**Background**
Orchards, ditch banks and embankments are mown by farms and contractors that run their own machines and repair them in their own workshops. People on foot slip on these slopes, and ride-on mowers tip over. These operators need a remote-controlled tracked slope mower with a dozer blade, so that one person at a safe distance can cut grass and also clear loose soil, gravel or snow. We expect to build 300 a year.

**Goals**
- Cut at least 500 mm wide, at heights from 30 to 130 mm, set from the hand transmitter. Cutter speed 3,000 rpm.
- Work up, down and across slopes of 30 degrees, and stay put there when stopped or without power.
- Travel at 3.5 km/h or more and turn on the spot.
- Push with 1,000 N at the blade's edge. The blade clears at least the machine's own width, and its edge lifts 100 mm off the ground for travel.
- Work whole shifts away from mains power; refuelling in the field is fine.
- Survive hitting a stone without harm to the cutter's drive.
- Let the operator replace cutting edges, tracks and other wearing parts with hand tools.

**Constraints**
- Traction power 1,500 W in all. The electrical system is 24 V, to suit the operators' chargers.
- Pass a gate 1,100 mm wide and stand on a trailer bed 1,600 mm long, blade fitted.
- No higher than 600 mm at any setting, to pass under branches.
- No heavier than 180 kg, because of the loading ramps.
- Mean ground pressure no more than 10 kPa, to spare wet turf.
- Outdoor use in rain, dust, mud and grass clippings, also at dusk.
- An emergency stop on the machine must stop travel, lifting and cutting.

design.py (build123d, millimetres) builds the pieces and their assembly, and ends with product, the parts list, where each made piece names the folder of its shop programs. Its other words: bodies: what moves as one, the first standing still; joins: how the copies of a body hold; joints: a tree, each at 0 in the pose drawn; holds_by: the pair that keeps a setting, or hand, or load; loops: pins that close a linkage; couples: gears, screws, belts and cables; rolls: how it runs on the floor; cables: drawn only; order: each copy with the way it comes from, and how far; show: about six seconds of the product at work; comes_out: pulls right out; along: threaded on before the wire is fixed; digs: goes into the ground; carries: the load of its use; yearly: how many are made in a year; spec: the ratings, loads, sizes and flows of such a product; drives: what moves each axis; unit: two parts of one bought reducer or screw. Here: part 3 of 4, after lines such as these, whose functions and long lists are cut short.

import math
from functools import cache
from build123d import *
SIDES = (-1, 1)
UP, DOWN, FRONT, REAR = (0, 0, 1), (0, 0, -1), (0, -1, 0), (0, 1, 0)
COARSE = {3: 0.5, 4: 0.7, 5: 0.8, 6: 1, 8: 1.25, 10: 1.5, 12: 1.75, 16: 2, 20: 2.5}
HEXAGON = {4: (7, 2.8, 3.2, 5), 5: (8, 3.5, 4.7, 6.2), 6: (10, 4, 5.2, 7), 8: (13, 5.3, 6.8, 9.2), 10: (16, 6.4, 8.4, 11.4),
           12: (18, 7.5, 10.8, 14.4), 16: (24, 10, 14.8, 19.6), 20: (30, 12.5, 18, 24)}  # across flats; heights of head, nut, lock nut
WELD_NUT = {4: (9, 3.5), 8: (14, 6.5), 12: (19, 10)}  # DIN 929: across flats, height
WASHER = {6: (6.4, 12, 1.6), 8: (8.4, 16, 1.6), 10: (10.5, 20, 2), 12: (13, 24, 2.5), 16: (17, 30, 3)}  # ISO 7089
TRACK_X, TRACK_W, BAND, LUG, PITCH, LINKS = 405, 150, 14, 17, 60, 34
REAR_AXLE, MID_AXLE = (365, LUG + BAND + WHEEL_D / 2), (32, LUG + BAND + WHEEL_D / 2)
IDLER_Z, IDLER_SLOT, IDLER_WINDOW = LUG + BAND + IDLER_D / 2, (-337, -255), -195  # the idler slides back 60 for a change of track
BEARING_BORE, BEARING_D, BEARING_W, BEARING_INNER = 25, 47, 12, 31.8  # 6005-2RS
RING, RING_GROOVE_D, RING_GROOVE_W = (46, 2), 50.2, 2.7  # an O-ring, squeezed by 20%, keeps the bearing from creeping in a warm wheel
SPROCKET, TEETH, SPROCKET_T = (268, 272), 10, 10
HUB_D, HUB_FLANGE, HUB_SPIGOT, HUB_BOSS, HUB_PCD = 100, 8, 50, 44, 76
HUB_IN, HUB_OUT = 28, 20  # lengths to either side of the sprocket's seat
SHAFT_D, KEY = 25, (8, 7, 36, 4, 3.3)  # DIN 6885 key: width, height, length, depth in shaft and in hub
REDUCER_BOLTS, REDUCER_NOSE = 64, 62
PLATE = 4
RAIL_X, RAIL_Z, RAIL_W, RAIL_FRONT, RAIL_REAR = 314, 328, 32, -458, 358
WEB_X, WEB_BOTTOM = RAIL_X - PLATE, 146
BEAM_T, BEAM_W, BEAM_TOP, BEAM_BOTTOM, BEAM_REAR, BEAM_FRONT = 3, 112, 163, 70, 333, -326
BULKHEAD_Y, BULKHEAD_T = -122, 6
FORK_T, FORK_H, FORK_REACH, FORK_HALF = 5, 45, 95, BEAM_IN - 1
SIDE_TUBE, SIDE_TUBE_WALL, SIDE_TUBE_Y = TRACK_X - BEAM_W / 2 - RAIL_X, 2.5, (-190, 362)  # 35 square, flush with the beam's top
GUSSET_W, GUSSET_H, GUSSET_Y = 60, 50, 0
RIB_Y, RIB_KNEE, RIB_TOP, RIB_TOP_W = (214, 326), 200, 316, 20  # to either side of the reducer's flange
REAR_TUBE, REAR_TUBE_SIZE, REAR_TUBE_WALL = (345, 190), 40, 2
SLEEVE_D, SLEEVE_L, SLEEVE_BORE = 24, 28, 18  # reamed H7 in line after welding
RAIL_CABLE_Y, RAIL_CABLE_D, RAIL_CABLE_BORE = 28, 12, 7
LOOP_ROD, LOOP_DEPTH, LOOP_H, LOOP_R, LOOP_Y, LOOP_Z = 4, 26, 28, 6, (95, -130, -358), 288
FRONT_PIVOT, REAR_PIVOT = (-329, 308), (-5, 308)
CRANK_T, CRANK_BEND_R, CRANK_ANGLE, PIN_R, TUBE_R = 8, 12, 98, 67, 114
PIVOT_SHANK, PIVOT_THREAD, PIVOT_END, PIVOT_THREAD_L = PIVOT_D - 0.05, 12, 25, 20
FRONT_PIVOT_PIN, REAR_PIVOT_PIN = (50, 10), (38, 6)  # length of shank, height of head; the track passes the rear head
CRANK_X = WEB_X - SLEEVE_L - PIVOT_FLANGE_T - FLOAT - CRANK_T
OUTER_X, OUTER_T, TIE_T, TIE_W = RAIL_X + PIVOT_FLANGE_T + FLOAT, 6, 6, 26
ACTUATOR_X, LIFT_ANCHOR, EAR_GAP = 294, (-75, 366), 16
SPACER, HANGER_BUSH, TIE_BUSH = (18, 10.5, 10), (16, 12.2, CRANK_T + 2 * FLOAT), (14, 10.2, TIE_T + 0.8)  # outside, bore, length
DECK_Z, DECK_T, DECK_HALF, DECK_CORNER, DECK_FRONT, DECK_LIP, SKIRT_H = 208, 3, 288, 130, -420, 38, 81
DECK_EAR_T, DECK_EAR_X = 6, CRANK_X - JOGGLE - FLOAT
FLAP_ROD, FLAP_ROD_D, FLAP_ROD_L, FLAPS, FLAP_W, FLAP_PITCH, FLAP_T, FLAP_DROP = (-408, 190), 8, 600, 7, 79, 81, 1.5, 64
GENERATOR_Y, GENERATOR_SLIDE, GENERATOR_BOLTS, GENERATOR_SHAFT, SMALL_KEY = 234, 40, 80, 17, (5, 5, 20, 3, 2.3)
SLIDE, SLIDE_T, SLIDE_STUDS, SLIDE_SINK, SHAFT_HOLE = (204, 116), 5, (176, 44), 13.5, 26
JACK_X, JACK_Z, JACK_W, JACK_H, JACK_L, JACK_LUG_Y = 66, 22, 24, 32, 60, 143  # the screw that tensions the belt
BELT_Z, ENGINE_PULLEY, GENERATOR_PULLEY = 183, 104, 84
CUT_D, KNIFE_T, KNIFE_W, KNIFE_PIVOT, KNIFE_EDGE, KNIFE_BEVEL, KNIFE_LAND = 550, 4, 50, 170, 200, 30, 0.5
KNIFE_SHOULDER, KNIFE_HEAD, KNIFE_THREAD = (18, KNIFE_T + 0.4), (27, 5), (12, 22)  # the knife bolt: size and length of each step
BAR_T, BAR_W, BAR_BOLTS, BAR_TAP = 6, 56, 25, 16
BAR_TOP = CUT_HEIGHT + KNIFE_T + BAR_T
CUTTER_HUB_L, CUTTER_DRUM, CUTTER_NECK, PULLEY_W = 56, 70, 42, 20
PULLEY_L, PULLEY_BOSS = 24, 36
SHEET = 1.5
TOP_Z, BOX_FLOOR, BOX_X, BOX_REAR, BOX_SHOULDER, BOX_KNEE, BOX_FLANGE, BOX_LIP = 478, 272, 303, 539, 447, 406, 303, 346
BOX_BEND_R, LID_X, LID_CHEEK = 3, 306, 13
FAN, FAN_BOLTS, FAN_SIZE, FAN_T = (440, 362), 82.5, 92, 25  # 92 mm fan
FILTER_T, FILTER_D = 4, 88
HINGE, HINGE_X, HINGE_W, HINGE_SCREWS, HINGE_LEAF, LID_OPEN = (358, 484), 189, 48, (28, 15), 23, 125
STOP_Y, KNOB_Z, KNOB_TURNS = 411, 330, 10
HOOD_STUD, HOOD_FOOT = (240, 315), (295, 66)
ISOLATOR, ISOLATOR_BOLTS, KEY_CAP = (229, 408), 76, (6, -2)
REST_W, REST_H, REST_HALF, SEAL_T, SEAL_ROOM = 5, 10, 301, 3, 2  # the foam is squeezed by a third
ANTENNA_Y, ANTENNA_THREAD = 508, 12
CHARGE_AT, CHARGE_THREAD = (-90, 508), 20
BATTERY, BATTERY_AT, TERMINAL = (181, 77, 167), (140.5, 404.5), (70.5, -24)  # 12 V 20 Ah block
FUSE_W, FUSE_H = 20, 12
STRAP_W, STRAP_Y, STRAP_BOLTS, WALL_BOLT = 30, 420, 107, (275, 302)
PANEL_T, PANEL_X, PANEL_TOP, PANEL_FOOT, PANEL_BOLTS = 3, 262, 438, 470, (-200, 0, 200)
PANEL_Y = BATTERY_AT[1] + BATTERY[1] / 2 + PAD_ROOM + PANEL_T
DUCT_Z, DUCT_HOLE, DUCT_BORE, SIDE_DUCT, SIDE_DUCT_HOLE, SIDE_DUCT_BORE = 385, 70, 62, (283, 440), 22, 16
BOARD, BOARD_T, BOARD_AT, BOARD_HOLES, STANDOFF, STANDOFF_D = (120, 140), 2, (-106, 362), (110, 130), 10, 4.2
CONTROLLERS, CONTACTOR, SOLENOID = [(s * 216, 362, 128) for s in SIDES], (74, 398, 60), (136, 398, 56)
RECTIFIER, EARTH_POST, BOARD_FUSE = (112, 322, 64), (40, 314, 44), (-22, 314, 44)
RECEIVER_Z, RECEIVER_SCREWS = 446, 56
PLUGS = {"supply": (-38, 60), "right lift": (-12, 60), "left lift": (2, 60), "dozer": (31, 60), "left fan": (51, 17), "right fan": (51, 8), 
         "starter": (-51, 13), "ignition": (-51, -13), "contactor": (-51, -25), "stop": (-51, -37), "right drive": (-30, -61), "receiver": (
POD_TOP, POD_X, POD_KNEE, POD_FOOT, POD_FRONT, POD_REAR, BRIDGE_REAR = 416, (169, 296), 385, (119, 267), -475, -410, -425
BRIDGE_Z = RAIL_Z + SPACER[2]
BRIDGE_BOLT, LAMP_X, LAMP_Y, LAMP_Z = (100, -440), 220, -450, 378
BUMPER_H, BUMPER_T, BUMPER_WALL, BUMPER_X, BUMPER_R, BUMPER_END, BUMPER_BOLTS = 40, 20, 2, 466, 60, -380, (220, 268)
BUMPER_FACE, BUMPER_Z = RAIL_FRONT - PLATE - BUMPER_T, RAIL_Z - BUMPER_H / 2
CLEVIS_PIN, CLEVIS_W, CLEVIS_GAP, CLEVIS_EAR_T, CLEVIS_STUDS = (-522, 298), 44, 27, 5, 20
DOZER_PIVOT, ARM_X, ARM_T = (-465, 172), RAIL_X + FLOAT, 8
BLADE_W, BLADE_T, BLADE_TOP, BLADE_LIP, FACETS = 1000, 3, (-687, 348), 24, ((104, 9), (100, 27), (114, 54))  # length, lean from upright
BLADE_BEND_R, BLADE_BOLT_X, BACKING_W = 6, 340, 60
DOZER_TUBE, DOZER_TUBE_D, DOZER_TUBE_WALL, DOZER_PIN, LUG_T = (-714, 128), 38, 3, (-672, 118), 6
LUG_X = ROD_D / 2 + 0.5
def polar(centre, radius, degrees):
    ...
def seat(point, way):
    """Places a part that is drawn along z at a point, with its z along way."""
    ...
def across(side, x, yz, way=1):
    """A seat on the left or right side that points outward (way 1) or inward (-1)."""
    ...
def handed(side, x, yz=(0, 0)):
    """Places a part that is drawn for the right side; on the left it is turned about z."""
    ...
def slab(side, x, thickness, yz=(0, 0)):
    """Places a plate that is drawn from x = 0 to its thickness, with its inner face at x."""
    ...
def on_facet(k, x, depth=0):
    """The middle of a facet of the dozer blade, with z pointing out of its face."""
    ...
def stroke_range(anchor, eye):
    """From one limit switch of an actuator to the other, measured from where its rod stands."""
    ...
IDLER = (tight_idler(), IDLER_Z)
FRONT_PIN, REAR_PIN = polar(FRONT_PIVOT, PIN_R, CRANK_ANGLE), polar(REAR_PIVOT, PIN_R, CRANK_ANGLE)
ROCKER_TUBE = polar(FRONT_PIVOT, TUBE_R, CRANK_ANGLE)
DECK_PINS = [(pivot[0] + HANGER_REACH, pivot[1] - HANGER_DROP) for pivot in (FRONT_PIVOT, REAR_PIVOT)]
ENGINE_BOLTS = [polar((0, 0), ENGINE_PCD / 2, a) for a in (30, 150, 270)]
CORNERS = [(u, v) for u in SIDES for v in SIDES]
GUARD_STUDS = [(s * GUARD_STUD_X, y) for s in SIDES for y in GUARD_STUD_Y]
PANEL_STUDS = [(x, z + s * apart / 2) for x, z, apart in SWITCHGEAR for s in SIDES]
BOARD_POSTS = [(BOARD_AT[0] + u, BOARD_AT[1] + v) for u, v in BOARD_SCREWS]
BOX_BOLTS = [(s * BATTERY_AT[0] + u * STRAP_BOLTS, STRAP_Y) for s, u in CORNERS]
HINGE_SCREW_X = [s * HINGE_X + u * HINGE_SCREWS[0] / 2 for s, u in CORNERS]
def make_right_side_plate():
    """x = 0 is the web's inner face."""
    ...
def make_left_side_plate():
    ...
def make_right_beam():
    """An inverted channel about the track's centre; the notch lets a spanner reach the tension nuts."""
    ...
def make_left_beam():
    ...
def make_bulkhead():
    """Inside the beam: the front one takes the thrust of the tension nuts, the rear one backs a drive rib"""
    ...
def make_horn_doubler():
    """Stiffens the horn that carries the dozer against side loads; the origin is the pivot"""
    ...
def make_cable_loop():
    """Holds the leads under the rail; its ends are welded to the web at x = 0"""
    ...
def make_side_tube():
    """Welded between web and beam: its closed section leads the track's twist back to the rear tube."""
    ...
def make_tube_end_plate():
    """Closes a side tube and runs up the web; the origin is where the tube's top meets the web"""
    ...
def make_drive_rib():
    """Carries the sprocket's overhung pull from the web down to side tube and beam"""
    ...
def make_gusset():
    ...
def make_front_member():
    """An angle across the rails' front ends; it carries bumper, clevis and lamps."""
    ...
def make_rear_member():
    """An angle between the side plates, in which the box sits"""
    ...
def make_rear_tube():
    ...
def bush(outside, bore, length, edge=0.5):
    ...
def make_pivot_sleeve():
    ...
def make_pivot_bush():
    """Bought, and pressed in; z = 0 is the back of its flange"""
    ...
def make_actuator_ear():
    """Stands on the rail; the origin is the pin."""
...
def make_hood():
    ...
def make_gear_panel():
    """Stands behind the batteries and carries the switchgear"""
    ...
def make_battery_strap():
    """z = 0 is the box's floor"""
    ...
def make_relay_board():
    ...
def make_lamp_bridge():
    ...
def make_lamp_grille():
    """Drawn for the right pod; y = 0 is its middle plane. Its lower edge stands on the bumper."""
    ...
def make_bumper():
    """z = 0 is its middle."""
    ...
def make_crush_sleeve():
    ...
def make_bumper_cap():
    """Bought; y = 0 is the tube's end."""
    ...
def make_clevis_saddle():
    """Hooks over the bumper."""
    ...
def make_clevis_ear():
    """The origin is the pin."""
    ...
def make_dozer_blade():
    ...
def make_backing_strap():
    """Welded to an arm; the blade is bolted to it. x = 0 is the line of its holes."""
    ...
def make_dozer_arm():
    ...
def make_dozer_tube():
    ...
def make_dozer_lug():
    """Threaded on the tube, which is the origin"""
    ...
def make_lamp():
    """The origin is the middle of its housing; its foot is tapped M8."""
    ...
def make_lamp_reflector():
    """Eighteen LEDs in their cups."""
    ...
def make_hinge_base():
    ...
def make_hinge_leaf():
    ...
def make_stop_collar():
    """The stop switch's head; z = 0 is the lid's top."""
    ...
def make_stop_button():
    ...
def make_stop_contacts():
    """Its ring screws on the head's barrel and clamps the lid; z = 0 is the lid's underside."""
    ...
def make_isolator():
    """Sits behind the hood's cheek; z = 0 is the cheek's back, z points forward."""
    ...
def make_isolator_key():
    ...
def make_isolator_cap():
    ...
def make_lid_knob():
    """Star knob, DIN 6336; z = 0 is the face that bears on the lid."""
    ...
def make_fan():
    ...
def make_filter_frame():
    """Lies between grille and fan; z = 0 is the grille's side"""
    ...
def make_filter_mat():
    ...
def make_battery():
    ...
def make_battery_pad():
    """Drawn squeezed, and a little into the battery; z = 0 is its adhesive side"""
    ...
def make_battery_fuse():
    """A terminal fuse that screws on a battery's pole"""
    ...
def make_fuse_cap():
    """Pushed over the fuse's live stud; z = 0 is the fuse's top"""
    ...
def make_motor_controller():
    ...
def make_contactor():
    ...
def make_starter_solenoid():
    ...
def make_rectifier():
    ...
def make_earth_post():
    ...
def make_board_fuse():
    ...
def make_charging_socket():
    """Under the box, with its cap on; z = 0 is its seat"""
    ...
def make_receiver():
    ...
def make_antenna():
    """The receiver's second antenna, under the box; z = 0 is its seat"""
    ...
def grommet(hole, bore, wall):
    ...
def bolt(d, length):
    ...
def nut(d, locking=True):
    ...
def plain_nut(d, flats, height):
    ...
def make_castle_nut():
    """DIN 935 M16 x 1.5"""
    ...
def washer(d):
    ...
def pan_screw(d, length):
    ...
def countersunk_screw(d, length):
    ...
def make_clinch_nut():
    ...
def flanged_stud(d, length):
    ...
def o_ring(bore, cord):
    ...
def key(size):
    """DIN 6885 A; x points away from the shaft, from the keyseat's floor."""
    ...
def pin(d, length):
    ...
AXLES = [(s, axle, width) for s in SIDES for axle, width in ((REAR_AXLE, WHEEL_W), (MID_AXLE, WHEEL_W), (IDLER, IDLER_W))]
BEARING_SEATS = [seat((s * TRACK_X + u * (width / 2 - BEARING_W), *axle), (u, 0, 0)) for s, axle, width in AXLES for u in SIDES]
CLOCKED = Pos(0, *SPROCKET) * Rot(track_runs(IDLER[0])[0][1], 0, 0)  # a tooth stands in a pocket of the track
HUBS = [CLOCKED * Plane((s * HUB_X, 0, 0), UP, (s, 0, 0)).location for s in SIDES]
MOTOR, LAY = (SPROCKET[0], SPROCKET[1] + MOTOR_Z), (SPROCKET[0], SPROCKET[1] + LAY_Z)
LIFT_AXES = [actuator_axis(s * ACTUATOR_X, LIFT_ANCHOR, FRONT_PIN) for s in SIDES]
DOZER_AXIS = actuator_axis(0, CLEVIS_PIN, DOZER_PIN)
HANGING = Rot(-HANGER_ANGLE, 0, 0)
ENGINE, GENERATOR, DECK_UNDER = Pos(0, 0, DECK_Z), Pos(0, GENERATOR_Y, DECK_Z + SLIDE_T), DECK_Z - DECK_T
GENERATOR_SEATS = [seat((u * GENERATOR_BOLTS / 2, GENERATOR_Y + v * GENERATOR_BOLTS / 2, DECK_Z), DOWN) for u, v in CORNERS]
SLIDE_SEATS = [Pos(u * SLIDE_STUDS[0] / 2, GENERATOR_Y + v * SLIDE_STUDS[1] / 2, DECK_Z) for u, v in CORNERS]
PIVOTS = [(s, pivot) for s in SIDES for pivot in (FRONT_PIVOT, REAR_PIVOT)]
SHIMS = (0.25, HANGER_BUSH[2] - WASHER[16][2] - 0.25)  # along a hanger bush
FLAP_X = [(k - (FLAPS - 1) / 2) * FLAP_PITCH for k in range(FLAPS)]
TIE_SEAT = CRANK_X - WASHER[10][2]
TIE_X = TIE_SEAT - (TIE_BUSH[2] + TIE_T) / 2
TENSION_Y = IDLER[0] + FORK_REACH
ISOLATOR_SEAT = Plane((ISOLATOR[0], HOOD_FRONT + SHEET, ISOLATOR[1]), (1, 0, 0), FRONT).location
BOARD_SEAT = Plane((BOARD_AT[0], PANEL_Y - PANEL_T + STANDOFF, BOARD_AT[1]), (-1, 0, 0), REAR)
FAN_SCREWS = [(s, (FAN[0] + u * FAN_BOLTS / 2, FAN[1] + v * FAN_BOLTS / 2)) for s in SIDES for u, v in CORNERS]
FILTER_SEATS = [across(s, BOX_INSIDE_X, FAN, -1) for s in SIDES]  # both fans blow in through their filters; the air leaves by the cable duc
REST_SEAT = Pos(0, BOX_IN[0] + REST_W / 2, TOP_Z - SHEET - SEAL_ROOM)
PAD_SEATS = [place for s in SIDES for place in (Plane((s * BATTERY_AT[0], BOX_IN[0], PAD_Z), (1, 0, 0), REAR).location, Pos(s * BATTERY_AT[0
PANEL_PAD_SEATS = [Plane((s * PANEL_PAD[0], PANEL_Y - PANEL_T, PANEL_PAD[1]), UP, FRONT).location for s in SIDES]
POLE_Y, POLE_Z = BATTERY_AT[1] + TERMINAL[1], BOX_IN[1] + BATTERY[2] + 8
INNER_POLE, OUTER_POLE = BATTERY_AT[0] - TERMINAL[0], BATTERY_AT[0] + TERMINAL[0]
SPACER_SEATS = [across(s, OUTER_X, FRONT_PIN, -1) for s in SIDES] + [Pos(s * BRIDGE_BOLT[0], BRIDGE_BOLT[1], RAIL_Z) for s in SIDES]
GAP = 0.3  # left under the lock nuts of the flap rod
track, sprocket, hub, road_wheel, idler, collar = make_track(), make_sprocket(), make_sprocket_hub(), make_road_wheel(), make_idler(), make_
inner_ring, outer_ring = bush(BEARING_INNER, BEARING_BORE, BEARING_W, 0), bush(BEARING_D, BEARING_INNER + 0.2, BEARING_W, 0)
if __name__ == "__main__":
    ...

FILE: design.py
    bulkhead, side_tube, gusset, sleeve, ear, fork = make_bulkhead(), make_side_tube(), make_gusset(), make_pivot_sleeve(), make_actuator_ear(), make_idler_fork()
    end_plate, rib, pivot_bush, front_pin, rear_pin = make_tube_end_plate(), make_drive_rib(), make_pivot_bush(), make_front_pivot_pin(), make_rear_pivot_pin()
    knife_bolt, filter_frame, filter_mat, fuse_cap, clinch_nut = make_knife_bolt(), make_filter_frame(), make_filter_mat(), make_fuse_cap(), make_clinch_nut()
    wheel_spacer, idler_spacer, castle_nut, shaft_key = make_wheel_spacer(), make_idler_spacer(), make_castle_nut(), key(KEY)
    case, output, lay_gear, bearing = make_reducer_case(), make_reducer_output(), make_reducer_lay_gear(), make_reducer_bearing()
    stator, rotor, brake = make_motor_stator(), make_motor_rotor(), make_motor_brake()
    rocker_plate, tie_bar, spacer, hanger_bush, tie_bush = make_rocker_plate(), make_tie_bar(), make_spacer(), make_hanger_bush(), make_tie_bush()
    lift_case, actuator_tube, rod = make_lift_actuator_case(), make_actuator_tube(), make_actuator_rod()
    deck_ear, flap, knife, box_side, cheek, fan, strap, battery = make_deck_ear(), make_flap(), make_knife(), make_box_side(), make_lid_cheek(), make_fan(), make_battery_strap(), make_battery()
    controller, hinge_base, lid_leaf, hinge_screw, side_grommet = make_motor_controller(), make_hinge_base(), make_hinge_leaf(), countersunk_screw(4, 16), grommet(SIDE_DUCT_HOLE, SIDE_DUCT_BORE, SHEET)
    rail_grommet, crush_sleeve, doubler, cable_loop = grommet(RAIL_CABLE_D, RAIL_CABLE_BORE, PLATE), make_crush_sleeve(), make_horn_doubler(), make_cable_loop()
    pad, fuse, clinch_stud, seat_ring = make_battery_pad(), make_battery_fuse(), pin(4, 12), o_ring(*RING)
    grille, lamp, reflector, cap, clevis_ear = make_lamp_grille(), make_lamp(), make_lamp_reflector(), make_bumper_cap(), make_clevis_ear()
    arm, backing, lug, standoff, stud, split_pin = make_dozer_arm(), make_backing_strap(), make_dozer_lug(), bush(STANDOFF_D, 3, STANDOFF, 0), flanged_stud(8, 35), pin(4, 28)

    assembly = Compound(children=[
        Pos(-WEB_X, 0, 0) * make_left_side_plate(),  # Left side plate-1
        Pos(WEB_X, 0, 0) * make_right_side_plate(),  # Right side plate-1
        Pos(-TRACK_X, 0, 0) * make_left_beam(),  # Left beam-1
        Pos(TRACK_X, 0, 0) * make_right_beam(),  # Right beam-1
        *[Pos(s * TRACK_X, y, IDLER_Z) * bulkhead for s in SIDES for y in (BULKHEAD_Y, RIB_Y[0] - BULKHEAD_T / 2)],  # Bulkhead
        *[Pos(s * (RAIL_X + SIDE_TUBE / 2), sum(SIDE_TUBE_Y) / 2, BEAM_TOP - SIDE_TUBE / 2) * Rot(0, 0, -90) * side_tube for s in SIDES],  # Side tube
        *[handed(s, RAIL_X, (y + u * PLATE / 2, BEAM_TOP)) * end_plate for s in SIDES for u, y in zip(SIDES, SIDE_TUBE_Y)],  # Tube end plate
        *[handed(s, RAIL_X, (y, BEAM_TOP)) * rib for s in SIDES for y in RIB_Y],  # Drive rib
        *[handed(s, RAIL_X, (GUSSET_Y, BEAM_TOP)) * gusset for s in SIDES],  # Gusset
        *[slab(s, WEB_X - PLATE, PLATE, DOZER_PIVOT) * doubler for s in SIDES],  # Horn doubler
        *[handed(-s, -WEB_X, (y, LOOP_Z)) * cable_loop for s in SIDES for y in LOOP_Y],  # Cable loop
        make_front_member(),  # Front member-1
        make_rear_member(),  # Rear member-1
        Pos(0, *REAR_TUBE) * make_rear_tube(),  # Rear tube-1
        *[across(s, WEB_X, pivot, -1) * sleeve for s, pivot in PIVOTS],  # Pivot sleeve
        *[across(s, x, pivot, way) * pivot_bush for x, way in ((WEB_X - SLEEVE_L, -1), (RAIL_X, 1)) for s, pivot in PIVOTS],  # Pivot bush
        *[slab(s, x, PLATE, LIFT_ANCHOR) * ear for s in SIDES for x in (ACTUATOR_X - EAR_GAP / 2 - PLATE, ACTUATOR_X + EAR_GAP / 2)],  # Actuator ear
        *[seat((s * ACTUATOR_X, RAIL_CABLE_Y, RAIL_Z), DOWN) * rail_grommet for s in SIDES],  # Rail grommet

        *[Pos(s * TRACK_X, 0, 0) * track for s in SIDES],  # Track
        *[across(s, TRACK_X, axle) * road_wheel for s in SIDES for axle in (REAR_AXLE, MID_AXLE)],  # Road wheel
        *[across(s, TRACK_X, IDLER) * idler for s in SIDES],  # Idler
        *[place * inner_ring for place in BEARING_SEATS],  # Wheel bearing inner ring
        *[place * outer_ring for place in BEARING_SEATS],  # Wheel bearing outer ring
        *[place * Pos(0, 0, BEARING_W / 2) * seat_ring for place in BEARING_SEATS],  # Bearing O-ring
        *[place * Pos(0, 0, BEARING_W) * collar for place in BEARING_SEATS],  # Axle collar
        *[across(s, TRACK_X, axle) * wheel_spacer for s in SIDES for axle in (REAR_AXLE, MID_AXLE)],  # Wheel spacer
        *[across(s, TRACK_X, IDLER) * idler_spacer for s in SIDES],  # Idler spacer
        *[across(s, TRACK_X + BEAM_W / 2, axle) * bolt(20, 140) for s, axle, _ in AXLES],  # Axle bolt
        *[across(s, TRACK_X - BEAM_W / 2, axle, -1) * nut(20) for s, axle, _ in AXLES],  # Axle nut
        *[Pos(s * TRACK_X, *IDLER) * fork for s in SIDES],  # Idler fork
        *[seat((s * TRACK_X, TENSION_Y, IDLER_Z), FRONT) * bolt(16, 130) for s in SIDES],  # Tension bolt
        *[seat((s * TRACK_X, y, IDLER_Z), REAR) * nut(16, False) for s in SIDES for y in (TENSION_Y + FORK_T, BULKHEAD_Y - 2 * HEXAGON[16][2], BULKHEAD_Y - HEXAGON[16][2])],  # Tension nut

        *[handed(s, WEB_X, SPROCKET) * case for s in SIDES],  # Reducer case
        *[across(s, WEB_X + x, SPROCKET) * bearing for s in SIDES for x in REDUCER_BEARINGS],  # Reducer bearing
        *[CLOCKED * handed(s, WEB_X) * output for s in SIDES],  # Reducer output shaft
        *[handed(s, WEB_X, LAY) * lay_gear for s in SIDES],  # Reducer lay shaft
        *[handed(s, WEB_X, MOTOR) * stator for s in SIDES],  # Track motor stator
        *[handed(s, WEB_X, MOTOR) * rotor for s in SIDES],  # Track motor rotor
        *[handed(s, WEB_X, MOTOR) * brake for s in SIDES],  # Track motor brake
        *[across(s, RAIL_X, (SPROCKET[0] + u * REDUCER_BOLTS / 2, SPROCKET[1] + v * REDUCER_BOLTS / 2)) * bolt(10, 25) for s in SIDES for u, v in CORNERS],  # Reducer bolt, thread lock
        *[CLOCKED * Pos(s * TRACK_X, 0, 0) * sprocket for s in SIDES],  # Sprocket
        *[place * hub for place in HUBS],  # Sprocket hub
        *[place * Pos(*polar((0, 0), HUB_PCD / 2, 45 + 90 * k), -SPROCKET_T) * Rot(180, 0, 0) * bolt(8, 20) for place in HUBS for k in range(4)],  # Sprocket bolt, thread lock
        *[place * Pos(SHAFT_D / 2 - KEY[3], 0, (HUB_OUT - HUB_IN) / 2) * shaft_key for place in HUBS],  # Sprocket key
        *[place * Pos(0, 0, HUB_OUT) * washer(16) for place in HUBS],  # Hub washer
        *[place * Pos(0, 0, HUB_OUT + WASHER[16][2]) * castle_nut for place in HUBS],  # Castle nut
        *[place * seat((-14, 0, HUB_OUT + WASHER[16][2] + 16), (1, 0, 0)) * split_pin for place in HUBS],  # Castle nut pin

        Pos(0, *ROCKER_TUBE) * make_rocker_tube(),  # Rocker tube-1
        *[slab(s, OUTER_X, OUTER_T, FRONT_PIVOT) * Rot(CRANK_ANGLE, 0, 0) * rocker_plate for s in SIDES],  # Rocker plate
        Pos(-CRANK_X, *FRONT_PIVOT) * HANGING * make_left_front_crank(),  # Left front crank-1
        Pos(CRANK_X, *FRONT_PIVOT) * HANGING * make_right_front_crank(),  # Right front crank-1
        Pos(-CRANK_X, *REAR_PIVOT) * HANGING * make_left_rear_crank(),  # Left rear crank-1
        Pos(CRANK_X, *REAR_PIVOT) * HANGING * make_right_rear_crank(),  # Right rear crank-1
        *[slab(s, TIE_X, TIE_T, FRONT_PIN) * tie_bar for s in SIDES],  # Tie bar
        *[across(s, CRANK_X + CRANK_T + FRONT_PIVOT_PIN[0], FRONT_PIVOT) * front_pin for s in SIDES],  # Front pivot pin
        *[across(s, CRANK_X + CRANK_T + REAR_PIVOT_PIN[0], REAR_PIVOT) * rear_pin for s in SIDES],  # Rear pivot pin

        *[across(s, OUTER_X + OUTER_T, FRONT_PIVOT) * washer(16) for s in SIDES],  # Pivot washer
        *[across(-1, x, FRONT_PIVOT, way) * washer(16) for x, way in ((CRANK_X + CRANK_T, 1), (OUTER_X, -1))],  # Rocker shim
        *[across(s, CRANK_X + CRANK_T, REAR_PIVOT) * washer(16) for s in SIDES],  # Crank shim
        *[across(s, CRANK_X, pivot, -1) * nut(PIVOT_THREAD) for s, pivot in PIVOTS],  # Pivot nut
        *[across(s, OUTER_X + OUTER_T, FRONT_PIN) * bolt(10, 80) for s in SIDES],  # Rocker pin bolt
        *[across(s, CRANK_X + CRANK_T, REAR_PIN) * bolt(10, 35) for s in SIDES],  # Crank pin bolt
        *[place * spacer for place in SPACER_SEATS],  # Spacer
        *[across(s, CRANK_X + CRANK_T, FRONT_PIN) * washer(10) for s in SIDES],  # Rod washer
        *[across(s, x, place, -1) * washer(10) for x in (CRANK_X, TIE_SEAT - TIE_BUSH[2]) for s in SIDES for place in (FRONT_PIN, REAR_PIN)],  # Tie washer
        *[across(s, TIE_SEAT, place, -1) * tie_bush for s in SIDES for place in (FRONT_PIN, REAR_PIN)],  # Tie bush
        *[across(s, TIE_SEAT - TIE_BUSH[2] - WASHER[10][2], place, -1) * nut(10) for s in SIDES for place in (FRONT_PIN, REAR_PIN)],  # Tie nut
        *[axis.location * lift_case for axis in LIFT_AXES],  # Lift actuator
        DOZER_AXIS.location * make_dozer_actuator_case(),  # Dozer actuator-1
        *[axis.location * actuator_tube for axis in LIFT_AXES],  # Actuator tube
        DOZER_AXIS.location * actuator_tube,  # Dozer actuator tube-1
        *[axis.location * Pos(0, 0, math.dist(LIFT_ANCHOR, FRONT_PIN)) * rod for axis in LIFT_AXES],  # Actuator rod
        DOZER_AXIS.location * Pos(0, 0, math.dist(CLEVIS_PIN, DOZER_PIN)) * rod,  # Dozer actuator rod-1
        *[across(s, ACTUATOR_X - EAR_GAP / 2 - PLATE, LIFT_ANCHOR, -1) * bolt(10, 45) for s in SIDES],  # Anchor bolt
        *[across(s, ACTUATOR_X + EAR_GAP / 2 + PLATE, LIFT_ANCHOR) * nut(10) for s in SIDES],  # Anchor nut
        *[across(s, x, place) * hanger_bush for x, places in ((DECK_EAR_X, DECK_PINS), (RAIL_X, [DOZER_PIVOT])) for s in SIDES for place in places],  # Hanger bush
        *[across(-1, DECK_EAR_X + x, place) * washer(16) for place in DECK_PINS for x in SHIMS],  # Hanger shim
        *[across(s, DECK_EAR_X + HANGER_BUSH[2], place) * washer(12) for s in SIDES for place in DECK_PINS],  # Hanger washer
        *[across(s, DECK_EAR_X + HANGER_BUSH[2] + WASHER[12][2], place) * bolt(12, 35) for s in SIDES for place in DECK_PINS],  # Hanger bolt, thread lock
        *[across(s, DECK_EAR_X - DECK_EAR_T, place, -1) * plain_nut(12, *WELD_NUT[12]) for s in SIDES for place in DECK_PINS],  # Hanger weld nut

        ENGINE * make_deck_top(),  # Deck top-1
        Pos(0, 0, DECK_UNDER) * make_deck_skirt(),  # Deck skirt-1
        *[slab(s, DECK_EAR_X - DECK_EAR_T, DECK_EAR_T, place) * deck_ear for s in SIDES for place in DECK_PINS],  # Deck ear
        seat((0, *FLAP_ROD), (1, 0, 0)) * make_flap_rod(),  # Flap rod-1
        *[across(s, DECK_HALF + GAP / 2, FLAP_ROD) * nut(8) for s in SIDES],  # Flap rod nut
        *[Pos(x, *FLAP_ROD) * Rot(-FLAP_HANG, 0, 0) * flap for x in FLAP_X],  # Flap
        Pos(0, 0, DECK_UNDER) * make_belt_guard(),  # Belt guard-1
        *[seat((*p, DECK_UNDER), DOWN) * flanged_stud(6, 12) for p in GUARD_STUDS],  # Guard stud
        *[seat((*p, DECK_UNDER - SHEET), DOWN) * washer(6) for p in GUARD_STUDS],  # Guard washer
        *[seat((*p, DECK_UNDER - SHEET - WASHER[6][2]), DOWN) * nut(6) for p in GUARD_STUDS],  # Guard nut
        ENGINE * make_engine_block(),  # Engine block-1
        ENGINE * make_crankshaft(),  # Crankshaft-1
        ENGINE * make_engine_shroud(),  # Engine shroud-1
        ENGINE * Pos(0, 0, SHROUD_TOP) * make_recoil_starter(),  # Recoil starter-1
        ENGINE * make_air_cleaner(),  # Air cleaner-1
        ENGINE * make_carburettor(),  # Carburettor-1
        ENGINE * make_muffler(),  # Muffler-1
        ENGINE * make_valve_cover(),  # Valve cover-1
        ENGINE * make_plug_cap(),  # Spark plug cap-1
        ENGINE * make_oil_filler(),  # Oil filler-1
        ENGINE * make_fuel_tank(),  # Fuel tank-1
        *[seat((*p, DECK_UNDER), DOWN) * bolt(8, 20) for p in ENGINE_BOLTS],  # Engine bolt, thread lock
        GENERATOR * make_generator(),  # Generator-1
        GENERATOR * make_generator_rotor(),  # Generator rotor-1
        Pos(0, GENERATOR_Y, DECK_Z) * make_generator_slide(),  # Generator slide-1
        *[place * flanged_stud(8, 20) for place in SLIDE_SEATS],  # Slide stud
        *[place * Pos(0, 0, SLIDE_T) * washer(8) for place in SLIDE_SEATS],  # Slide washer
        *[place * Pos(0, 0, SLIDE_T + WASHER[8][2]) * nut(8) for place in SLIDE_SEATS],  # Slide nut
        Pos(JACK_X, JACK_LUG_Y, DECK_Z) * make_jack_lug(),  # Jack lug-1
        seat((JACK_X, JACK_LUG_Y + JACK_L, DECK_Z + JACK_Z), REAR) * bolt(8, JACK_L),  # Jack screw-1
        seat((JACK_X, GENERATOR_Y + SLIDE_TAB + SLIDE_T, DECK_Z + JACK_Z), REAR) * nut(8, False),  # Jack nut-1
        *[place * countersunk_screw(6, 20) for place in GENERATOR_SEATS],  # Generator bolt, thread lock
        GENERATOR * Pos(GENERATOR_SHAFT / 2 - SMALL_KEY[3], 0, PULLEY_TOP - (PULLEY_L - 1) / 2) * key(SMALL_KEY),  # Pulley key-1
        Pos(0, GENERATOR_Y, BELT_Z) * make_generator_pulley(),  # Generator pulley-1
        seat((0, GENERATOR_Y, BELT_Z - PULLEY_W / 2), DOWN) * bush(22, 6.6, 2, 0),  # Pulley washer-1
        seat((0, GENERATOR_Y, BELT_Z - PULLEY_W / 2 - 2), DOWN) * bolt(6, 16),  # Pulley bolt, thread lock-1
        Pos(0, 0, BELT_Z) * make_belt(),  # V-belt-1
        ENGINE * Pos(SHAFT_D / 2 - KEY[3], 0, (CRANK_END + CRANK_SHOULDER) / 2) * shaft_key,  # Cutter key-1
        Pos(0, 0, BAR_TOP) * make_cutter_hub(),  # Cutter hub-1
        Pos(0, 0, BAR_TOP - BAR_T) * make_cutter_bar(),  # Cutter bar-1
        seat((0, 0, BAR_TOP - BAR_T), DOWN) * bolt(10, 30),  # Cutter bolt, thread lock-1
        *[seat((s * BAR_BOLTS, 0, BAR_TOP - BAR_T), DOWN) * bolt(8, 20) for s in SIDES],  # Bar bolt, thread lock
        *[handed(s, 0, (0, BAR_TOP - BAR_T - (KNIFE_SHOULDER[1] + KNIFE_T) / 2)) * knife for s in SIDES],  # Knife
        *[Pos(s * KNIFE_PIVOT, 0, BAR_TOP - BAR_T) * knife_bolt for s in SIDES],  # Knife bolt
        *[Pos(s * KNIFE_PIVOT, 0, BAR_TOP) * nut(KNIFE_THREAD[0]) for s in SIDES],  # Knife nut

        make_box_shell(),  # Box shell-1
        *[slab(s, BOX_INSIDE_X, SHEET) * box_side for s in SIDES],  # Box side
        seat((0, BOX_BACK - SHEET, KNOB_Z), FRONT) * plain_nut(8, *WELD_NUT[8]),  # Weld nut-1
        REST_SEAT * Pos(0, 0, -REST_H / 2) * make_lid_rest(),  # Lid rest-1
        REST_SEAT * make_lid_seal(),  # Lid seal-1
        *[place * filter_frame for place in FILTER_SEATS],  # Filter frame
        *[place * filter_mat for place in FILTER_SEATS],  # Filter mat
        *[place * Pos(0, 0, FILTER_T) * fan for place in FILTER_SEATS],  # Fan
        *[across(s, BOX_X, place) * pan_screw(4, 40) for s, place in FAN_SCREWS],  # Fan screw
        *[across(s, BOX_INSIDE_X - FILTER_T - FAN_T, place, -1) * nut(4) for s, place in FAN_SCREWS],  # Fan nut
        *[seat((s * WALL_BOLT[0], BOX_IN[0], WALL_BOLT[1]), REAR) * bolt(8, 16) for s in SIDES],  # Wall bolt, thread lock
        *[seat((s * WALL_BOLT[0], RAIL_REAR - PLATE, WALL_BOLT[1]), FRONT) * plain_nut(8, *WELD_NUT[8]) for s in SIDES],  # Wall weld nut
        *[Pos(s * BATTERY_AT[0], BATTERY_AT[1], BOX_IN[1]) * battery for s in SIDES],  # Battery
        *[Pos(x, POLE_Y, POLE_Z) * fuse for x in (OUTER_POLE, -INNER_POLE)],  # Battery fuse
        Pos(INNER_POLE, POLE_Y, POLE_Z) * fuse,  # Starter fuse-1
        *[Pos(x, POLE_Y, POLE_Z + FUSE_H) * fuse_cap for x in (OUTER_POLE, -INNER_POLE, INNER_POLE)],  # Terminal cap
        *[place * pad for place in PAD_SEATS + PANEL_PAD_SEATS],  # Battery pad
        *[Pos(s * BATTERY_AT[0], STRAP_Y, BOX_IN[1]) * strap for s in SIDES],  # Battery strap
        *[Pos(*p, BOX_IN[1] + SHEET) * bolt(8, 20) for p in BOX_BOLTS],  # Box bolt
        *[seat((*p, BOX_FLOOR - PLATE), DOWN) * nut(8) for p in BOX_BOLTS],  # Box nut
        make_gear_panel(),  # Gear panel-1
        *[seat((x, PANEL_FOOT, BOX_FLOOR), DOWN) * pan_screw(5, 10) for x in PANEL_BOLTS],  # Panel screw, thread lock
        *[Pos(x, PANEL_FOOT, BOX_IN[1] + PANEL_T) * clinch_nut for x in PANEL_BOLTS],  # Panel nut
        *[Pos(x, PANEL_Y, z) * controller for x, z, _ in CONTROLLERS],  # Motor controller
        Pos(CONTACTOR[0], PANEL_Y, CONTACTOR[1]) * make_contactor(),  # Contactor-1
        Pos(SOLENOID[0], PANEL_Y, SOLENOID[1]) * make_starter_solenoid(),  # Starter solenoid-1
        Pos(RECTIFIER[0], PANEL_Y, RECTIFIER[1]) * make_rectifier(),  # Rectifier-1
        Pos(EARTH_POST[0], PANEL_Y, EARTH_POST[1]) * make_earth_post(),  # Minus terminal post-1
        Pos(BOARD_FUSE[0], PANEL_Y, BOARD_FUSE[1]) * make_board_fuse(),  # Board fuse-1
        *[seat((x, PANEL_Y - PANEL_T, z), REAR) * clinch_stud for x, z in PANEL_STUDS],  # Switchgear stud
        *[seat((x, PANEL_Y + 3, z), REAR) * nut(4) for x, z in PANEL_STUDS],  # Switchgear nut
        *[seat((x, PANEL_Y - PANEL_T, z), REAR) * standoff for x, z in BOARD_POSTS],  # Standoff
        BOARD_SEAT.location * make_relay_board(),  # Relay board-1
        *[seat((x, BOARD_SEAT.origin.Y + BOARD_T, z), REAR) * pan_screw(3, 8) for x, z in BOARD_POSTS],  # Board screw, thread lock
        Plane((0, RAIL_REAR, RECEIVER_Z), UP, (1, 0, 0)).location * make_receiver(),  # Radio receiver-1
        *[seat((s * RECEIVER_SCREWS / 2, RAIL_REAR - 3, RECEIVER_Z), FRONT) * pan_screw(4, 12) for s in SIDES],  # Receiver screw
        *[seat((s * RECEIVER_SCREWS / 2, BOX_IN[0], RECEIVER_Z), REAR) * nut(4) for s in SIDES],  # Receiver nut
        seat((0, ANTENNA_Y, BOX_FLOOR), DOWN) * make_antenna(),  # Antenna-1
        Pos(0, ANTENNA_Y, BOX_IN[1]) * plain_nut(ANTENNA_THREAD, 18, 6),  # Antenna nut-1
        seat((*CHARGE_AT, BOX_FLOOR), DOWN) * make_charging_socket(),  # Charging socket-1
        Pos(*CHARGE_AT, BOX_IN[1]) * plain_nut(CHARGE_THREAD, 24, 5),  # Charging socket nut-1
        seat((0, RAIL_REAR, DUCT_Z), REAR) * grommet(DUCT_HOLE, DUCT_BORE, SHEET),  # Wall grommet-1
        seat((0, PANEL_Y, DUCT_Z), FRONT) * grommet(DUCT_HOLE, DUCT_BORE, PANEL_T),  # Panel grommet-1
        *[seat((s * SIDE_DUCT[0], RAIL_REAR, SIDE_DUCT[1]), REAR) * side_grommet for s in SIDES],  # Side grommet

        make_hood(),  # Hood-1
        *[Pos(s * HOOD_STUD[0], HOOD_STUD[1], TOP_Z - SHEET) * flanged_stud(6, 12) for s in SIDES],  # Hood stud
        *[Pos(s * HOOD_STUD[0], HOOD_STUD[1], TOP_Z) * washer(6) for s in SIDES],  # Hood washer
        *[Pos(s * HOOD_STUD[0], HOOD_STUD[1], TOP_Z + WASHER[6][2]) * nut(6) for s in SIDES],  # Hood nut
        *[Pos(s * HOOD_FOOT[0], HOOD_FOOT[1], RAIL_Z + SHEET) * bolt(8, 16) for s in SIDES],  # Hood foot bolt, thread lock
        *[seat((s * HOOD_FOOT[0], HOOD_FOOT[1], RAIL_Z - PLATE), DOWN) * plain_nut(8, *WELD_NUT[8]) for s in SIDES],  # Hood weld nut
        ISOLATOR_SEAT * make_isolator(),  # Isolator switch-1
        ISOLATOR_SEAT * make_isolator_key(),  # Isolator key-1
        ISOLATOR_SEAT * make_isolator_cap(),  # Isolator key cap-1
        *[ISOLATOR_SEAT * Pos(s * ISOLATOR_BOLTS / 2, 0, SHEET) * bolt(6, 16) for s in SIDES],  # Isolator bolt
        *[ISOLATOR_SEAT * seat((s * ISOLATOR_BOLTS / 2, 0, -5), DOWN) * nut(6) for s in SIDES],  # Isolator nut
        make_lid(),  # Lid-1
        *[slab(s, LID_X - SHEET, SHEET) * cheek for s in SIDES],  # Lid cheek
        *[Pos(s * HINGE_X, *HINGE) * hinge_base for s in SIDES],  # Hinge base
        *[Pos(s * HINGE_X, *HINGE) * lid_leaf for s in SIDES],  # Hinge leaf
        *[Pos(x, HINGE[0] + v * HINGE_SCREWS[1], HINGE[1]) * hinge_screw for v in SIDES for x in HINGE_SCREW_X],  # Hinge screw, thread lock
        *[seat((x, HINGE[0] - HINGE_SCREWS[1], TOP_Z - 2 * SHEET), DOWN) * plain_nut(4, *WELD_NUT[4]) for x in HINGE_SCREW_X],  # Hinge weld nut
        *[seat((x, HINGE[0] + HINGE_SCREWS[1], TOP_Z - SHEET), DOWN) * nut(4) for x in HINGE_SCREW_X],  # Hinge nut
        seat((0, BOX_REAR, KNOB_Z), REAR) * make_lid_knob(),  # Lid knob-1
        Pos(0, STOP_Y, TOP_Z) * make_stop_collar(),  # Emergency stop head-1
        Pos(0, STOP_Y, TOP_Z) * make_stop_button(),  # Emergency stop button-1
        Pos(0, STOP_Y, TOP_Z - SHEET) * make_stop_contacts(),  # Emergency stop contact block-1

        make_lamp_bridge(),  # Lamp bridge-1
        *[handed(s, 0, (POD_FRONT - SHEET / 2, 0)) * grille for s in SIDES],  # Lamp grille
        *[Pos(s * BRIDGE_BOLT[0], BRIDGE_BOLT[1], BRIDGE_Z + SHEET) * bolt(8, 30) for s in SIDES],  # Bridge bolt
        *[seat((s * BRIDGE_BOLT[0], BRIDGE_BOLT[1], RAIL_Z - PLATE), DOWN) * nut(8) for s in SIDES],  # Bridge nut
        *[Pos(s * LAMP_X, LAMP_Y, LAMP_Z) * lamp for s in SIDES],  # LED lamp
        *[Pos(s * LAMP_X, LAMP_Y, LAMP_Z) * reflector for s in SIDES],  # Lamp reflector
        *[seat((s * LAMP_X, BRIDGE_BOLT[1], RAIL_Z - PLATE), DOWN) * bolt(8, 16) for s in SIDES],  # Lamp bolt, thread lock
        Pos(0, 0, BUMPER_Z) * make_bumper(),  # Bumper-1
        *[Pos(s * BUMPER_X, BUMPER_END, BUMPER_Z) * cap for s in SIDES],  # Bumper cap
        *[seat((s * x, BUMPER_FACE + BUMPER_WALL, BUMPER_Z), REAR) * crush_sleeve for s in SIDES for x in BUMPER_BOLTS],  # Crush sleeve
        *[seat((s * x, BUMPER_FACE, BUMPER_Z), FRONT) * bolt(10, 40) for s in SIDES for x in BUMPER_BOLTS],  # Bumper bolt
        *[seat((s * x, RAIL_FRONT, BUMPER_Z), REAR) * nut(10) for s in SIDES for x in BUMPER_BOLTS],  # Bumper nut
        make_clevis_saddle(),  # Clevis saddle-1
        *[slab(s, CLEVIS_GAP / 2, CLEVIS_EAR_T, CLEVIS_PIN) * clevis_ear for s in SIDES],  # Clevis ear
        *[seat((s * CLEVIS_STUDS / 2, BUMPER_FACE, BUMPER_Z), REAR) * stud for s in SIDES],  # Weld stud
        *[seat((s * CLEVIS_STUDS / 2, RAIL_FRONT, BUMPER_Z), REAR) * nut(8) for s in SIDES],  # Clevis nut
        across(-1, CLEVIS_GAP / 2 + CLEVIS_EAR_T, CLEVIS_PIN) * bolt(10, 60),  # Clevis bolt-1
        across(-1, LUG_X + LUG_T, DOZER_PIN) * bolt(10, 55),  # Dozer pin bolt-1
        *[across(1, x, place) * nut(10) for x, place in ((CLEVIS_GAP / 2 + CLEVIS_EAR_T, CLEVIS_PIN), (LUG_X + LUG_T, DOZER_PIN))],  # Dozer pin nut

        *[slab(s, ARM_X, ARM_T) * arm for s in SIDES],  # Dozer arm
        *[Pos(s * BLADE_BOLT_X, 0, 0) * backing for s in SIDES],  # Backing strap
        Pos(0, *DOZER_TUBE) * make_dozer_tube(),  # Dozer tube-1
        *[slab(s, LUG_X, LUG_T, DOZER_TUBE) * lug for s in SIDES],  # Dozer lug
        make_dozer_blade(),  # Dozer blade-1
        *[on_facet(k, s * BLADE_BOLT_X) * bolt(10, 20) for s in SIDES for k in (0, 2)],  # Blade bolt
        *[on_facet(k, s * BLADE_BOLT_X, BLADE_T + PLATE) * Rot(180, 0, 0) * nut(10) for s in SIDES for k in (0, 2)],  # Blade nut
        *[across(s, WEB_X - PLATE, DOZER_PIVOT, -1) * bolt(12, 45) for s in SIDES],  # Dozer pivot bolt
        *[across(-1, RAIL_X + x, DOZER_PIVOT) * washer(16) for x in SHIMS],  # Dozer shim
        *[across(s, RAIL_X + HANGER_BUSH[2], DOZER_PIVOT) * washer(12) for s in SIDES],  # Dozer pivot washer
        *[across(s, RAIL_X + HANGER_BUSH[2] + WASHER[12][2], DOZER_PIVOT) * nut(12) for s in SIDES],  # Dozer pivot nut
    ])


# ---------------------------------------------------------------- product

def named(piece, *numbers):
    return [f"{piece}-{n}" for n in numbers]


def every(piece, count):
    return named(piece, *range(1, count + 1))


def made(piece, material, finish, *threads):
    return {piece: {"folder": piece.lower().replace(" ", "_"), "material": material, "finish": finish, **({"threads": list(threads)} if threads else {})}}


def standard(size, *pieces, finish="zinc steel"):
    return {piece: {"bought": size, "finish": finish} for piece in pieces}


def bought(piece, name, material, finish, grams, *threads):
    return {piece: {"bought": name, "material": material, "finish": finish, "grams": grams, **({"threads": list(threads)} if threads else {})}}


def thread(male, d, start, end, pitch=None):
    return {"male": male, "d": d, "pitch": pitch or COARSE[d], "from": list(start), "to": list(end)}


def pivot_bolt(piece, d, length, grams):
    """A bolt with a plain shank of grade A, on which the joint turns; its lock nut is run up snug. On an axle it is tightened to 150 N m."""
    threaded = 2 * d + (6 if length <= 125 else 12)
    return bought(piece, f"hexagon bolt with shank ISO 4014 M{d} x {length}, 8.8", "bolt steel 23MnB4", YELLOW_ZINC, grams, thread(True, d, (0, 0, threaded - length), (0, 0, -length)))


def made_pin(piece, shank):
    tip = -shank - PIVOT_END
    return made(piece, "steel C45", "zinc steel", thread(True, PIVOT_THREAD, (0, 0, tip + PIVOT_THREAD_L), (0, 0, tip)))


def weld_nuts(d, grams, finish, *pieces):
    return {k: v for piece in pieces for k, v in bought(piece, f"weld nut DIN 929 M{d}", STEEL, finish, grams, thread(False, d, (0, 0, 0), (0, 0, WELD_NUT[d][1]))).items()}


def hinge(name, on, moves, at, axis=(1, 0, 0), **more):
    return {"name": name, "type": "hinge", "on": on, "moves": moves, "at": list(at), "axis": list(axis), **more}


def put(copies, way=None, travel=60, **more):
    return {"put": [copies] if isinstance(copies, str) else copies, **({"from": list(way), "travel": travel} if way else {}), **more}


def group(name, steps, way=None, travel=60):
    return [{"group": name, "steps": steps}, put("@" + name, way, travel)]


def lead(d, finish, *stops):
    """A cable along straight runs with rounded corners. A body's name among the points holds for those after it."""
    body, points = "frame", []
    for stop in stops:
        if isinstance(stop, str):
            body = stop
        else:
            points.append((body, Vector(stop)))
    ways = [(b[1] - a[1]).normalized() for a, b in zip(points, points[1:])]
    through = [(*points[0], ways[0])]
    runs = [(b[1] - a[1]).length for a, b in zip(points, points[1:])]
    room = [run * (0.9 if k in (0, len(runs) - 1) else 0.48) for k, run in enumerate(runs)]
    for k, ((body, corner), before, after) in enumerate(zip(points[1:], ways, ways[1:])):
        back = min(4.6 * d * math.tan(math.radians(before.get_angle(after) / 2)), *room[k:k + 2])
        through += [(body, corner - before * back, before), (body, corner + after * back, after)] if back > 2 else [(body, corner, (before + after).normalized())]
    through.append((*points[-1], ways[-1]))
    return {"d": d, "finish": finish, "through": [[body, [round(v, 1) for v in point], [round(v, 3) for v in way]] for body, point, way in through]}


def plug(name, height):
    """The start of a lead in its plug on the relay board, and the corner where it turns away."""
    return [BOARD_SEAT.from_local_coords((*PLUGS[name], z)) for z in (BOARD_T, height)]


def ducted(x, z, rear, front):
    """A run through the grommets of panel and wall, from the rear."""
    return [(x, rear, DUCT_Z + z), (x, front, DUCT_Z + z)]


def deck_loop(x, rear, front, z):
    """Up under the hood and down to the engine, with the slack that the deck's travel takes."""
    return [(x, rear, 354), (x, rear, 460), (x, front, 460), "deck", (x, front, z)]


def along_rail(s, offset, z):
    """From the box through a side grommet and under the hood, into the rail's channel."""
    x, height = SIDE_DUCT[0] + 0.7 * offset, SIDE_DUCT[1] - 0.7 * offset
    return [(s * (266 + offset), 512 + offset, 414 - offset), (s * (266 + offset), 462, 436 - offset), (s * x, 420, height), (s * x, 338, height), (s * (291 + offset), 300, 440), (s * (291 + offset), 215, 430),
            (s * (291 + offset), 190, 360), (s * (267 + offset), 165, 325), (s * (295 + offset), 125, z)]


STEEL, THIN_STEEL, S355 = "mild steel S235", "steel DC01", "structural steel S355"
BLUE, GREY, DECK_GREY, BLACK, YELLOW_ZINC = "#1747c8 paint", "#2f3842 paint", "#3c4142 paint", "black plastic", "#b9a765 paint"
RED_CABLE, BLACK_CABLE = "#b0201c plastic", "black rubber"
GEARMOTOR = "brushless DC motor 24 V 750 W 3100 rpm with Hall sensor encoder, spring brake 4 N m and two-stage spur gearbox 28:1"
PETROL_ENGINE = "vertical-shaft single-cylinder four-stroke petrol engine 224 cc 4.5 kW with 12 V starter and 1.2 L tank"
ACTUATOR = "linear actuator 24 V 60 W 1500 N 10 mm/s, 50 mm stroke, self-locking lead screw, limit switches"
# With its edge in the ground and the tracks at their rated pull, the blade pulls on its actuator with 2500 N
DOZER_ACTUATOR = "linear actuator 24 V 60 W 3000 N 5 mm/s, 50 mm stroke, self-locking lead screw, limit switches"
ALTERNATOR, LAMP, TORQUE_HINGE = "brushless generator 24 V 1300 W", "LED work lamp 24 V 18 W", "torque hinge 48 x 46, 3 N m"
SEALED_BEARING, FAN_FILTER = "sealed ball bearing 6005-2RS, 25 x 47 x 12", "air filter 92 x 92, frame with open-cell mat of 45 ppi"
STOP_HEAD, KEY_SWITCH = "emergency stop mushroom 40 mm, 22 mm barrel, twist to release", "battery isolator switch 24 V 200 A with key"
NAMES = {-1: "left", 1: "right"}
BOTH = [(s, NAMES[s], k) for k, s in enumerate(SIDES, 1)]
WHEELS = [(f"{NAMES[s]} {station}", wheel, s, axle) for (s, axle, _), station, wheel in zip(
    AXLES, 2 * ("rear wheel", "middle wheel", "idler"), ("Road wheel-1", "Road wheel-2", "Idler-1", "Road wheel-3", "Road wheel-4", "Idler-2"))]
ENGINE_PARTS = ["Engine block-1", "Engine shroud-1", "Recoil starter-1", "Air cleaner-1", "Carburettor-1", "Muffler-1", "Valve cover-1", "Spark plug cap-1", "Oil filler-1", "Fuel tank-1"]
STUD_Y = PANEL_Y + 44
MAIN_LEAD, LUG_Z = 9, POLE_Z + 7  # 25 mm2
LIFT_RANGE = stroke_range(LIFT_ANCHOR, FRONT_PIN)  # the knives go from 20 to 150 above the ground
DOZER_RANGE = stroke_range(CLEVIS_PIN, DOZER_PIN)  # the edge goes from about 130 above the ground to 20 into it


def wheel_steps(k, spacer):
    """Wheel k with its spacer, O-rings, bearings and collars."""
    return [put(WHEELS[k][1]), put(spacer, (1, 0, 0), 100)] + [step for u, n in zip(SIDES, (2 * k + 1, 2 * k + 2)) for step in (
        put(f"Bearing O-ring-{n}", (u, 0, 0), 20), put([f"Wheel bearing inner ring-{n}", f"Wheel bearing outer ring-{n}"], (u, 0, 0), 30), put(f"Axle collar-{n}", (u, 0, 0), 20))]


def frame_steps():
    steps = [put("Front member-1"), put("Left side plate-1", (-1, 0, 0)), put(["Rear member-1", "Rear tube-1"], (1, 0, 0)), put("Right side plate-1", (1, 0, 0))]
    for s, name, k in BOTH:
        pair, out, back = (2 * k - 1, 2 * k), (s, 0, 0), (-s, 0, 0)
        steps += [put(named("Pivot sleeve", *pair), back), put(named("Actuator ear", *pair), UP), put(f"Side tube-{k}", out), put(named("Tube end plate", *pair), out),
                  *group(f"{name} beam", [put(f"{name.title()} beam-1"), put(named("Bulkhead", *pair), DOWN, 100)], out, 100), put([f"Gusset-{k}", *named("Drive rib", *pair)], UP, 200),
                  put([f"Horn doubler-{k}", *named("Cable loop", 3 * k - 2, 3 * k - 1, 3 * k)], back), put(f"Hood weld nut-{k}", DOWN, 20), put(f"Wall weld nut-{k}", FRONT, 20)]
    return steps


def running_gear_steps(s, name, k):
    out, back, first = (s, 0, 0), (-s, 0, 0), 3 * k - 3
    gearmotor = [f"{piece}-{k}" for piece in ("Reducer case", "Reducer output shaft", "Reducer lay shaft", "Track motor stator", "Track motor rotor", "Track motor brake")]
    return [*group(WHEELS[first][0], wheel_steps(first, f"Wheel spacer-{2 * k - 1}"), DOWN, 130),
            *group(WHEELS[first + 1][0], wheel_steps(first + 1, f"Wheel spacer-{2 * k}"), DOWN, 130),
            *group(f"{name} tensioner", [put(f"Idler fork-{k}"), put(f"Tension bolt-{k}", FRONT, 150), *[put(f"Tension nut-{first + n}", REAR, 140) for n in (1, 2, 3)]], FRONT, 300),
            *group(WHEELS[first + 2][0], wheel_steps(first + 2, f"Idler spacer-{k}"), FRONT, 200),
            put(named("Axle bolt", first + 1, first + 2, first + 3), out, 160), put(named("Axle nut", first + 1, first + 2, first + 3), back, 28),
            put(gearmotor + named("Reducer bearing", 2 * k - 1, 2 * k), path=[[-s * 146, 0, 0], [0, -120, 0], [0, 0, -420]]),
            put(named("Reducer bolt, thread lock", *range(4 * k - 3, 4 * k + 1)), out), put(f"Sprocket key-{k}", CLOCKED.z_axis.direction, 20),
            *group(f"{name} sprocket", [put(f"Sprocket hub-{k}"), put(f"Sprocket-{k}", back), put(named("Sprocket bolt, thread lock", *range(4 * k - 3, 4 * k + 1)), back)], out, 100),
            put(f"Hub washer-{k}", out), put(f"Castle nut-{k}", out), put(f"Castle nut pin-{k}", CLOCKED.z_axis.direction, 30)]


def hanger_steps(s, n, *crank):
    """The pin of hanger n; the shims are on the left only."""
    out, shims = (s, 0, 0), named("Hanger shim", 2 * n - 1, 2 * n) * (s < 0)
    return [*crank, *[put(shim, UP, 50) for shim in shims[:1]], put(f"Hanger bush-{n}", out, 20), *[put(shim, out, 10) for shim in shims[1:]],
            put(f"Hanger washer-{n}", out, 20), put(f"Hanger bolt, thread lock-{n}", out, 200)]


def deck_steps():
    slide = [put("Generator slide-1"), put(["Generator-1", "Generator rotor-1"], UP), put(every("Generator bolt, thread lock", 4), DOWN)]
    return [*group("deck weldment", [put("Deck top-1"), put(["Deck skirt-1", *every("Guard stud", 4)], DOWN), put([*every("Deck ear", 4), *every("Slide stud", 4), "Jack lug-1"], UP),
                                     *[put(named("Hanger weld nut", 2 * k - 1, 2 * k), (-s, 0, 0), 20) for s, _, k in BOTH]]),
            put(ENGINE_PARTS + ["Crankshaft-1"], UP, 100), put(every("Engine bolt, thread lock", 3), DOWN),
            *group("generator on its slide", slide, UP, 240), put(every("Slide washer", 4), UP), put(every("Slide nut", 4), UP),
            *group("jack screw", [put("Jack screw-1"), put("Jack nut-1", FRONT)], REAR, 180),
            put(["Cutter key-1", "Pulley key-1"], (1, 0, 0), 15), put(["Cutter hub-1", "Generator pulley-1"], DOWN, 100),
            put("Pulley washer-1", DOWN), put("Pulley bolt, thread lock-1", DOWN), put("V-belt-1", in_place="wound"),
            put("Belt guard-1", DOWN, 100), put(every("Guard washer", 4), DOWN), put(every("Guard nut", 4), DOWN),
            *group("cutter", [put("Cutter bar-1"), put(every("Knife", 2), DOWN), put(every("Knife bolt", 2), DOWN), put(every("Knife nut", 2), UP)], DOWN),
            put(every("Bar bolt, thread lock", 2) + ["Cutter bolt, thread lock-1"], DOWN),
            put(every("Flap", FLAPS), DOWN, 100), put("Flap rod-1", (1, 0, 0), 620), put("Flap rod nut-1", (-1, 0, 0)), put("Flap rod nut-2", (1, 0, 0)),
            *[step for s, name, k in BOTH for step in hanger_steps(s, 2 * k, put(f"{name.title()} rear crank-1", (s, 0, 0)))]]

def lift_steps(s, name, k):
    out, back, pair = (s, 0, 0), (-s, 0, 0), (2 * k - 1, 2 * k)
    inside = [[-s * 40, 0, 0], [0, 180, 200]]  # straight off the pin, and up behind the rocker tube
    return [put(f"Crank shim-{k}", UP, 120), *[put(shim, FRONT, 50) for shim in every("Rocker shim", 2) if s < 0], put(f"Pivot washer-{k}", out),
            put([f"Front pivot pin-{k}", f"Rear pivot pin-{k}"], out, 80), put(named("Pivot nut", *pair), path=[[-s * 30, 0, 0], [0, 40, 250]]), *hanger_steps(s, 2 * k - 1),
            put([f"Spacer-{k}", f"Rod washer-{k}"], FRONT, 40), put([f"Rocker pin bolt-{k}", f"Crank pin bolt-{k}"], out, 90),
            *[put(copies, path=inside) for copies in (named("Tie washer", *pair), named("Tie bush", *pair), f"Tie bar-{k}", named("Tie washer", 2 * k + 3, 2 * k + 4), named("Tie nut", *pair))]]


def box_steps():
    panel = [put("Gear panel-1"), put(every("Standoff", len(BOARD_POSTS)) + every("Switchgear stud", len(PANEL_STUDS)), FRONT), put(every("Panel nut", 3), UP), put("Panel grommet-1", REAR),
             put(every("Motor controller", 2) + ["Contactor-1", "Starter solenoid-1", "Rectifier-1", "Minus terminal post-1", "Board fuse-1", "Relay board-1"], REAR),
             put(every("Switchgear nut", len(PANEL_STUDS)) + every("Board screw, thread lock", len(BOARD_POSTS)), REAR, 80), put(named("Battery pad", 5, 6), FRONT)]
    steps = [*group("box weldment", [put("Box shell-1"), put("Weld nut-1", FRONT), put(every("Hinge weld nut", 4), DOWN), put(every("Hood stud", 2), UP), put("Lid rest-1", REAR),
                                      put("Box side-1", (-1, 0, 0)), put("Box side-2", (1, 0, 0))])]
    for s, _, k in BOTH:
        four = range(4 * k - 3, 4 * k + 1)
        steps += [put([f"Filter frame-{k}", f"Filter mat-{k}"], (-s, 0, 0)), put(f"Fan-{k}", (-s, 0, 0)), put(named("Fan screw", *four), (s, 0, 0)), put(named("Fan nut", *four), (-s, 0, 0))]
    return steps + [put(["Wall grommet-1", "Radio receiver-1"] + every("Side grommet", 2), FRONT), put(every("Receiver screw", 2), FRONT), put(every("Receiver nut", 2), REAR),
                    put(named("Battery pad", 1, 3), REAR), put(["Antenna-1", "Charging socket-1"], DOWN), put(["Antenna nut-1", "Charging socket nut-1", "Lid seal-1"], UP),
                    *group("gear panel", panel, UP, 220), put(every("Panel screw, thread lock", 3), DOWN)]


def dozer_steps():
    frame = [put("Dozer tube-1")] + [put(f"Dozer lug-{k}", (s, 0, 0), 330) for s, _, k in BOTH] + [put(f"Dozer arm-{k}", (s, 0, 0)) for s, _, k in BOTH] + [put(every("Backing strap", 2), (0, -0.87, 0.5))]
    steps = [*group("dozer frame", frame), put("Dozer blade-1", (0, -0.5, 0.87), 100)]
    for k, numbers in ((0, (1, 3)), (2, (2, 4))):
        way = on_facet(k, 0).z_axis.direction
        steps += [put(named("Blade bolt", *numbers), way), put(named("Blade nut", *numbers), -way, 20)]
    return steps


product = {
    "name": "Remote-controlled tracked lawn mower robot with dozer blade",
    "yearly": 300,
    "pieces": {
        **{k: v for piece in ("Left side plate", "Right side plate", "Bulkhead", "Side tube", "Tube end plate", "Drive rib", "Gusset", "Front member", "Rear member", "Rear tube", "Pivot sleeve", "Actuator ear",
                              "Horn doubler", "Cable loop", "Idler fork", "Clevis saddle", "Clevis ear", "Backing strap", "Dozer tube", "Dozer lug") for k, v in made(piece, STEEL, BLUE).items()},
        **{k: v for piece in ("Left beam", "Right beam", "Dozer arm", "Lid rest") for k, v in made(piece, STEEL, BLUE).items()}, **made("Dozer blade", S355, BLUE),
        **{k: v for piece in ("Box shell", "Box side", "Lid", "Lid cheek", "Hood", "Lamp bridge", "Lamp grille") for k, v in made(piece, THIN_STEEL, BLUE).items()},
        **{k: v for piece in ("Rocker tube", "Rocker plate", "Left front crank", "Right front crank", "Left rear crank", "Right rear crank", "Tie bar", "Bumper") for k, v in made(piece, STEEL, GREY).items()},
        **{k: v for piece in ("Deck top", "Deck skirt", "Deck ear", "Jack lug") for k, v in made(piece, STEEL, DECK_GREY).items()},
        **made("Flap", THIN_STEEL, "black paint"), **made("Belt guard", THIN_STEEL, DECK_GREY), **made("Flap rod", "steel C45", "zinc steel"),
        **made("Gear panel", THIN_STEEL, "zinc steel"), **made("Battery strap", THIN_STEEL, "zinc steel"), **made("Relay board", "FR4", "green"),
        **made("Road wheel", "acetal (POM)", "#ddd8a8 plastic"), **made("Idler", "acetal (POM)", "#ddd8a8 plastic"),
        **{k: v for piece in ("Wheel spacer", "Idler spacer", "Axle collar", "Spacer", "Crush sleeve") for k, v in made(piece, STEEL, "zinc steel").items()},
        **made("Hanger bush", "phosphor bronze", "bronze"), **made("Tie bush", "phosphor bronze", "bronze"), **made_pin("Front pivot pin", FRONT_PIVOT_PIN[0]), **made_pin("Rear pivot pin", REAR_PIVOT_PIN[0]),
        **made("Sprocket", "steel C45", "black paint"), **made("Sprocket hub", "steel C45", "black paint"), **made("Cutter hub", "steel C45", "zinc steel"),
        **made("Generator pulley", "aluminium 6061-T6", "aluminium"), **made("Cutter bar", S355, "black paint"),
        **made("Generator slide", STEEL, "zinc steel", thread(False, 8, (JACK_X, SLIDE_TAB, JACK_Z), (JACK_X, SLIDE_TAB + SLIDE_T, JACK_Z))),
        **made("Knife", "alloy steel 42CrMo4", "blackened steel"),
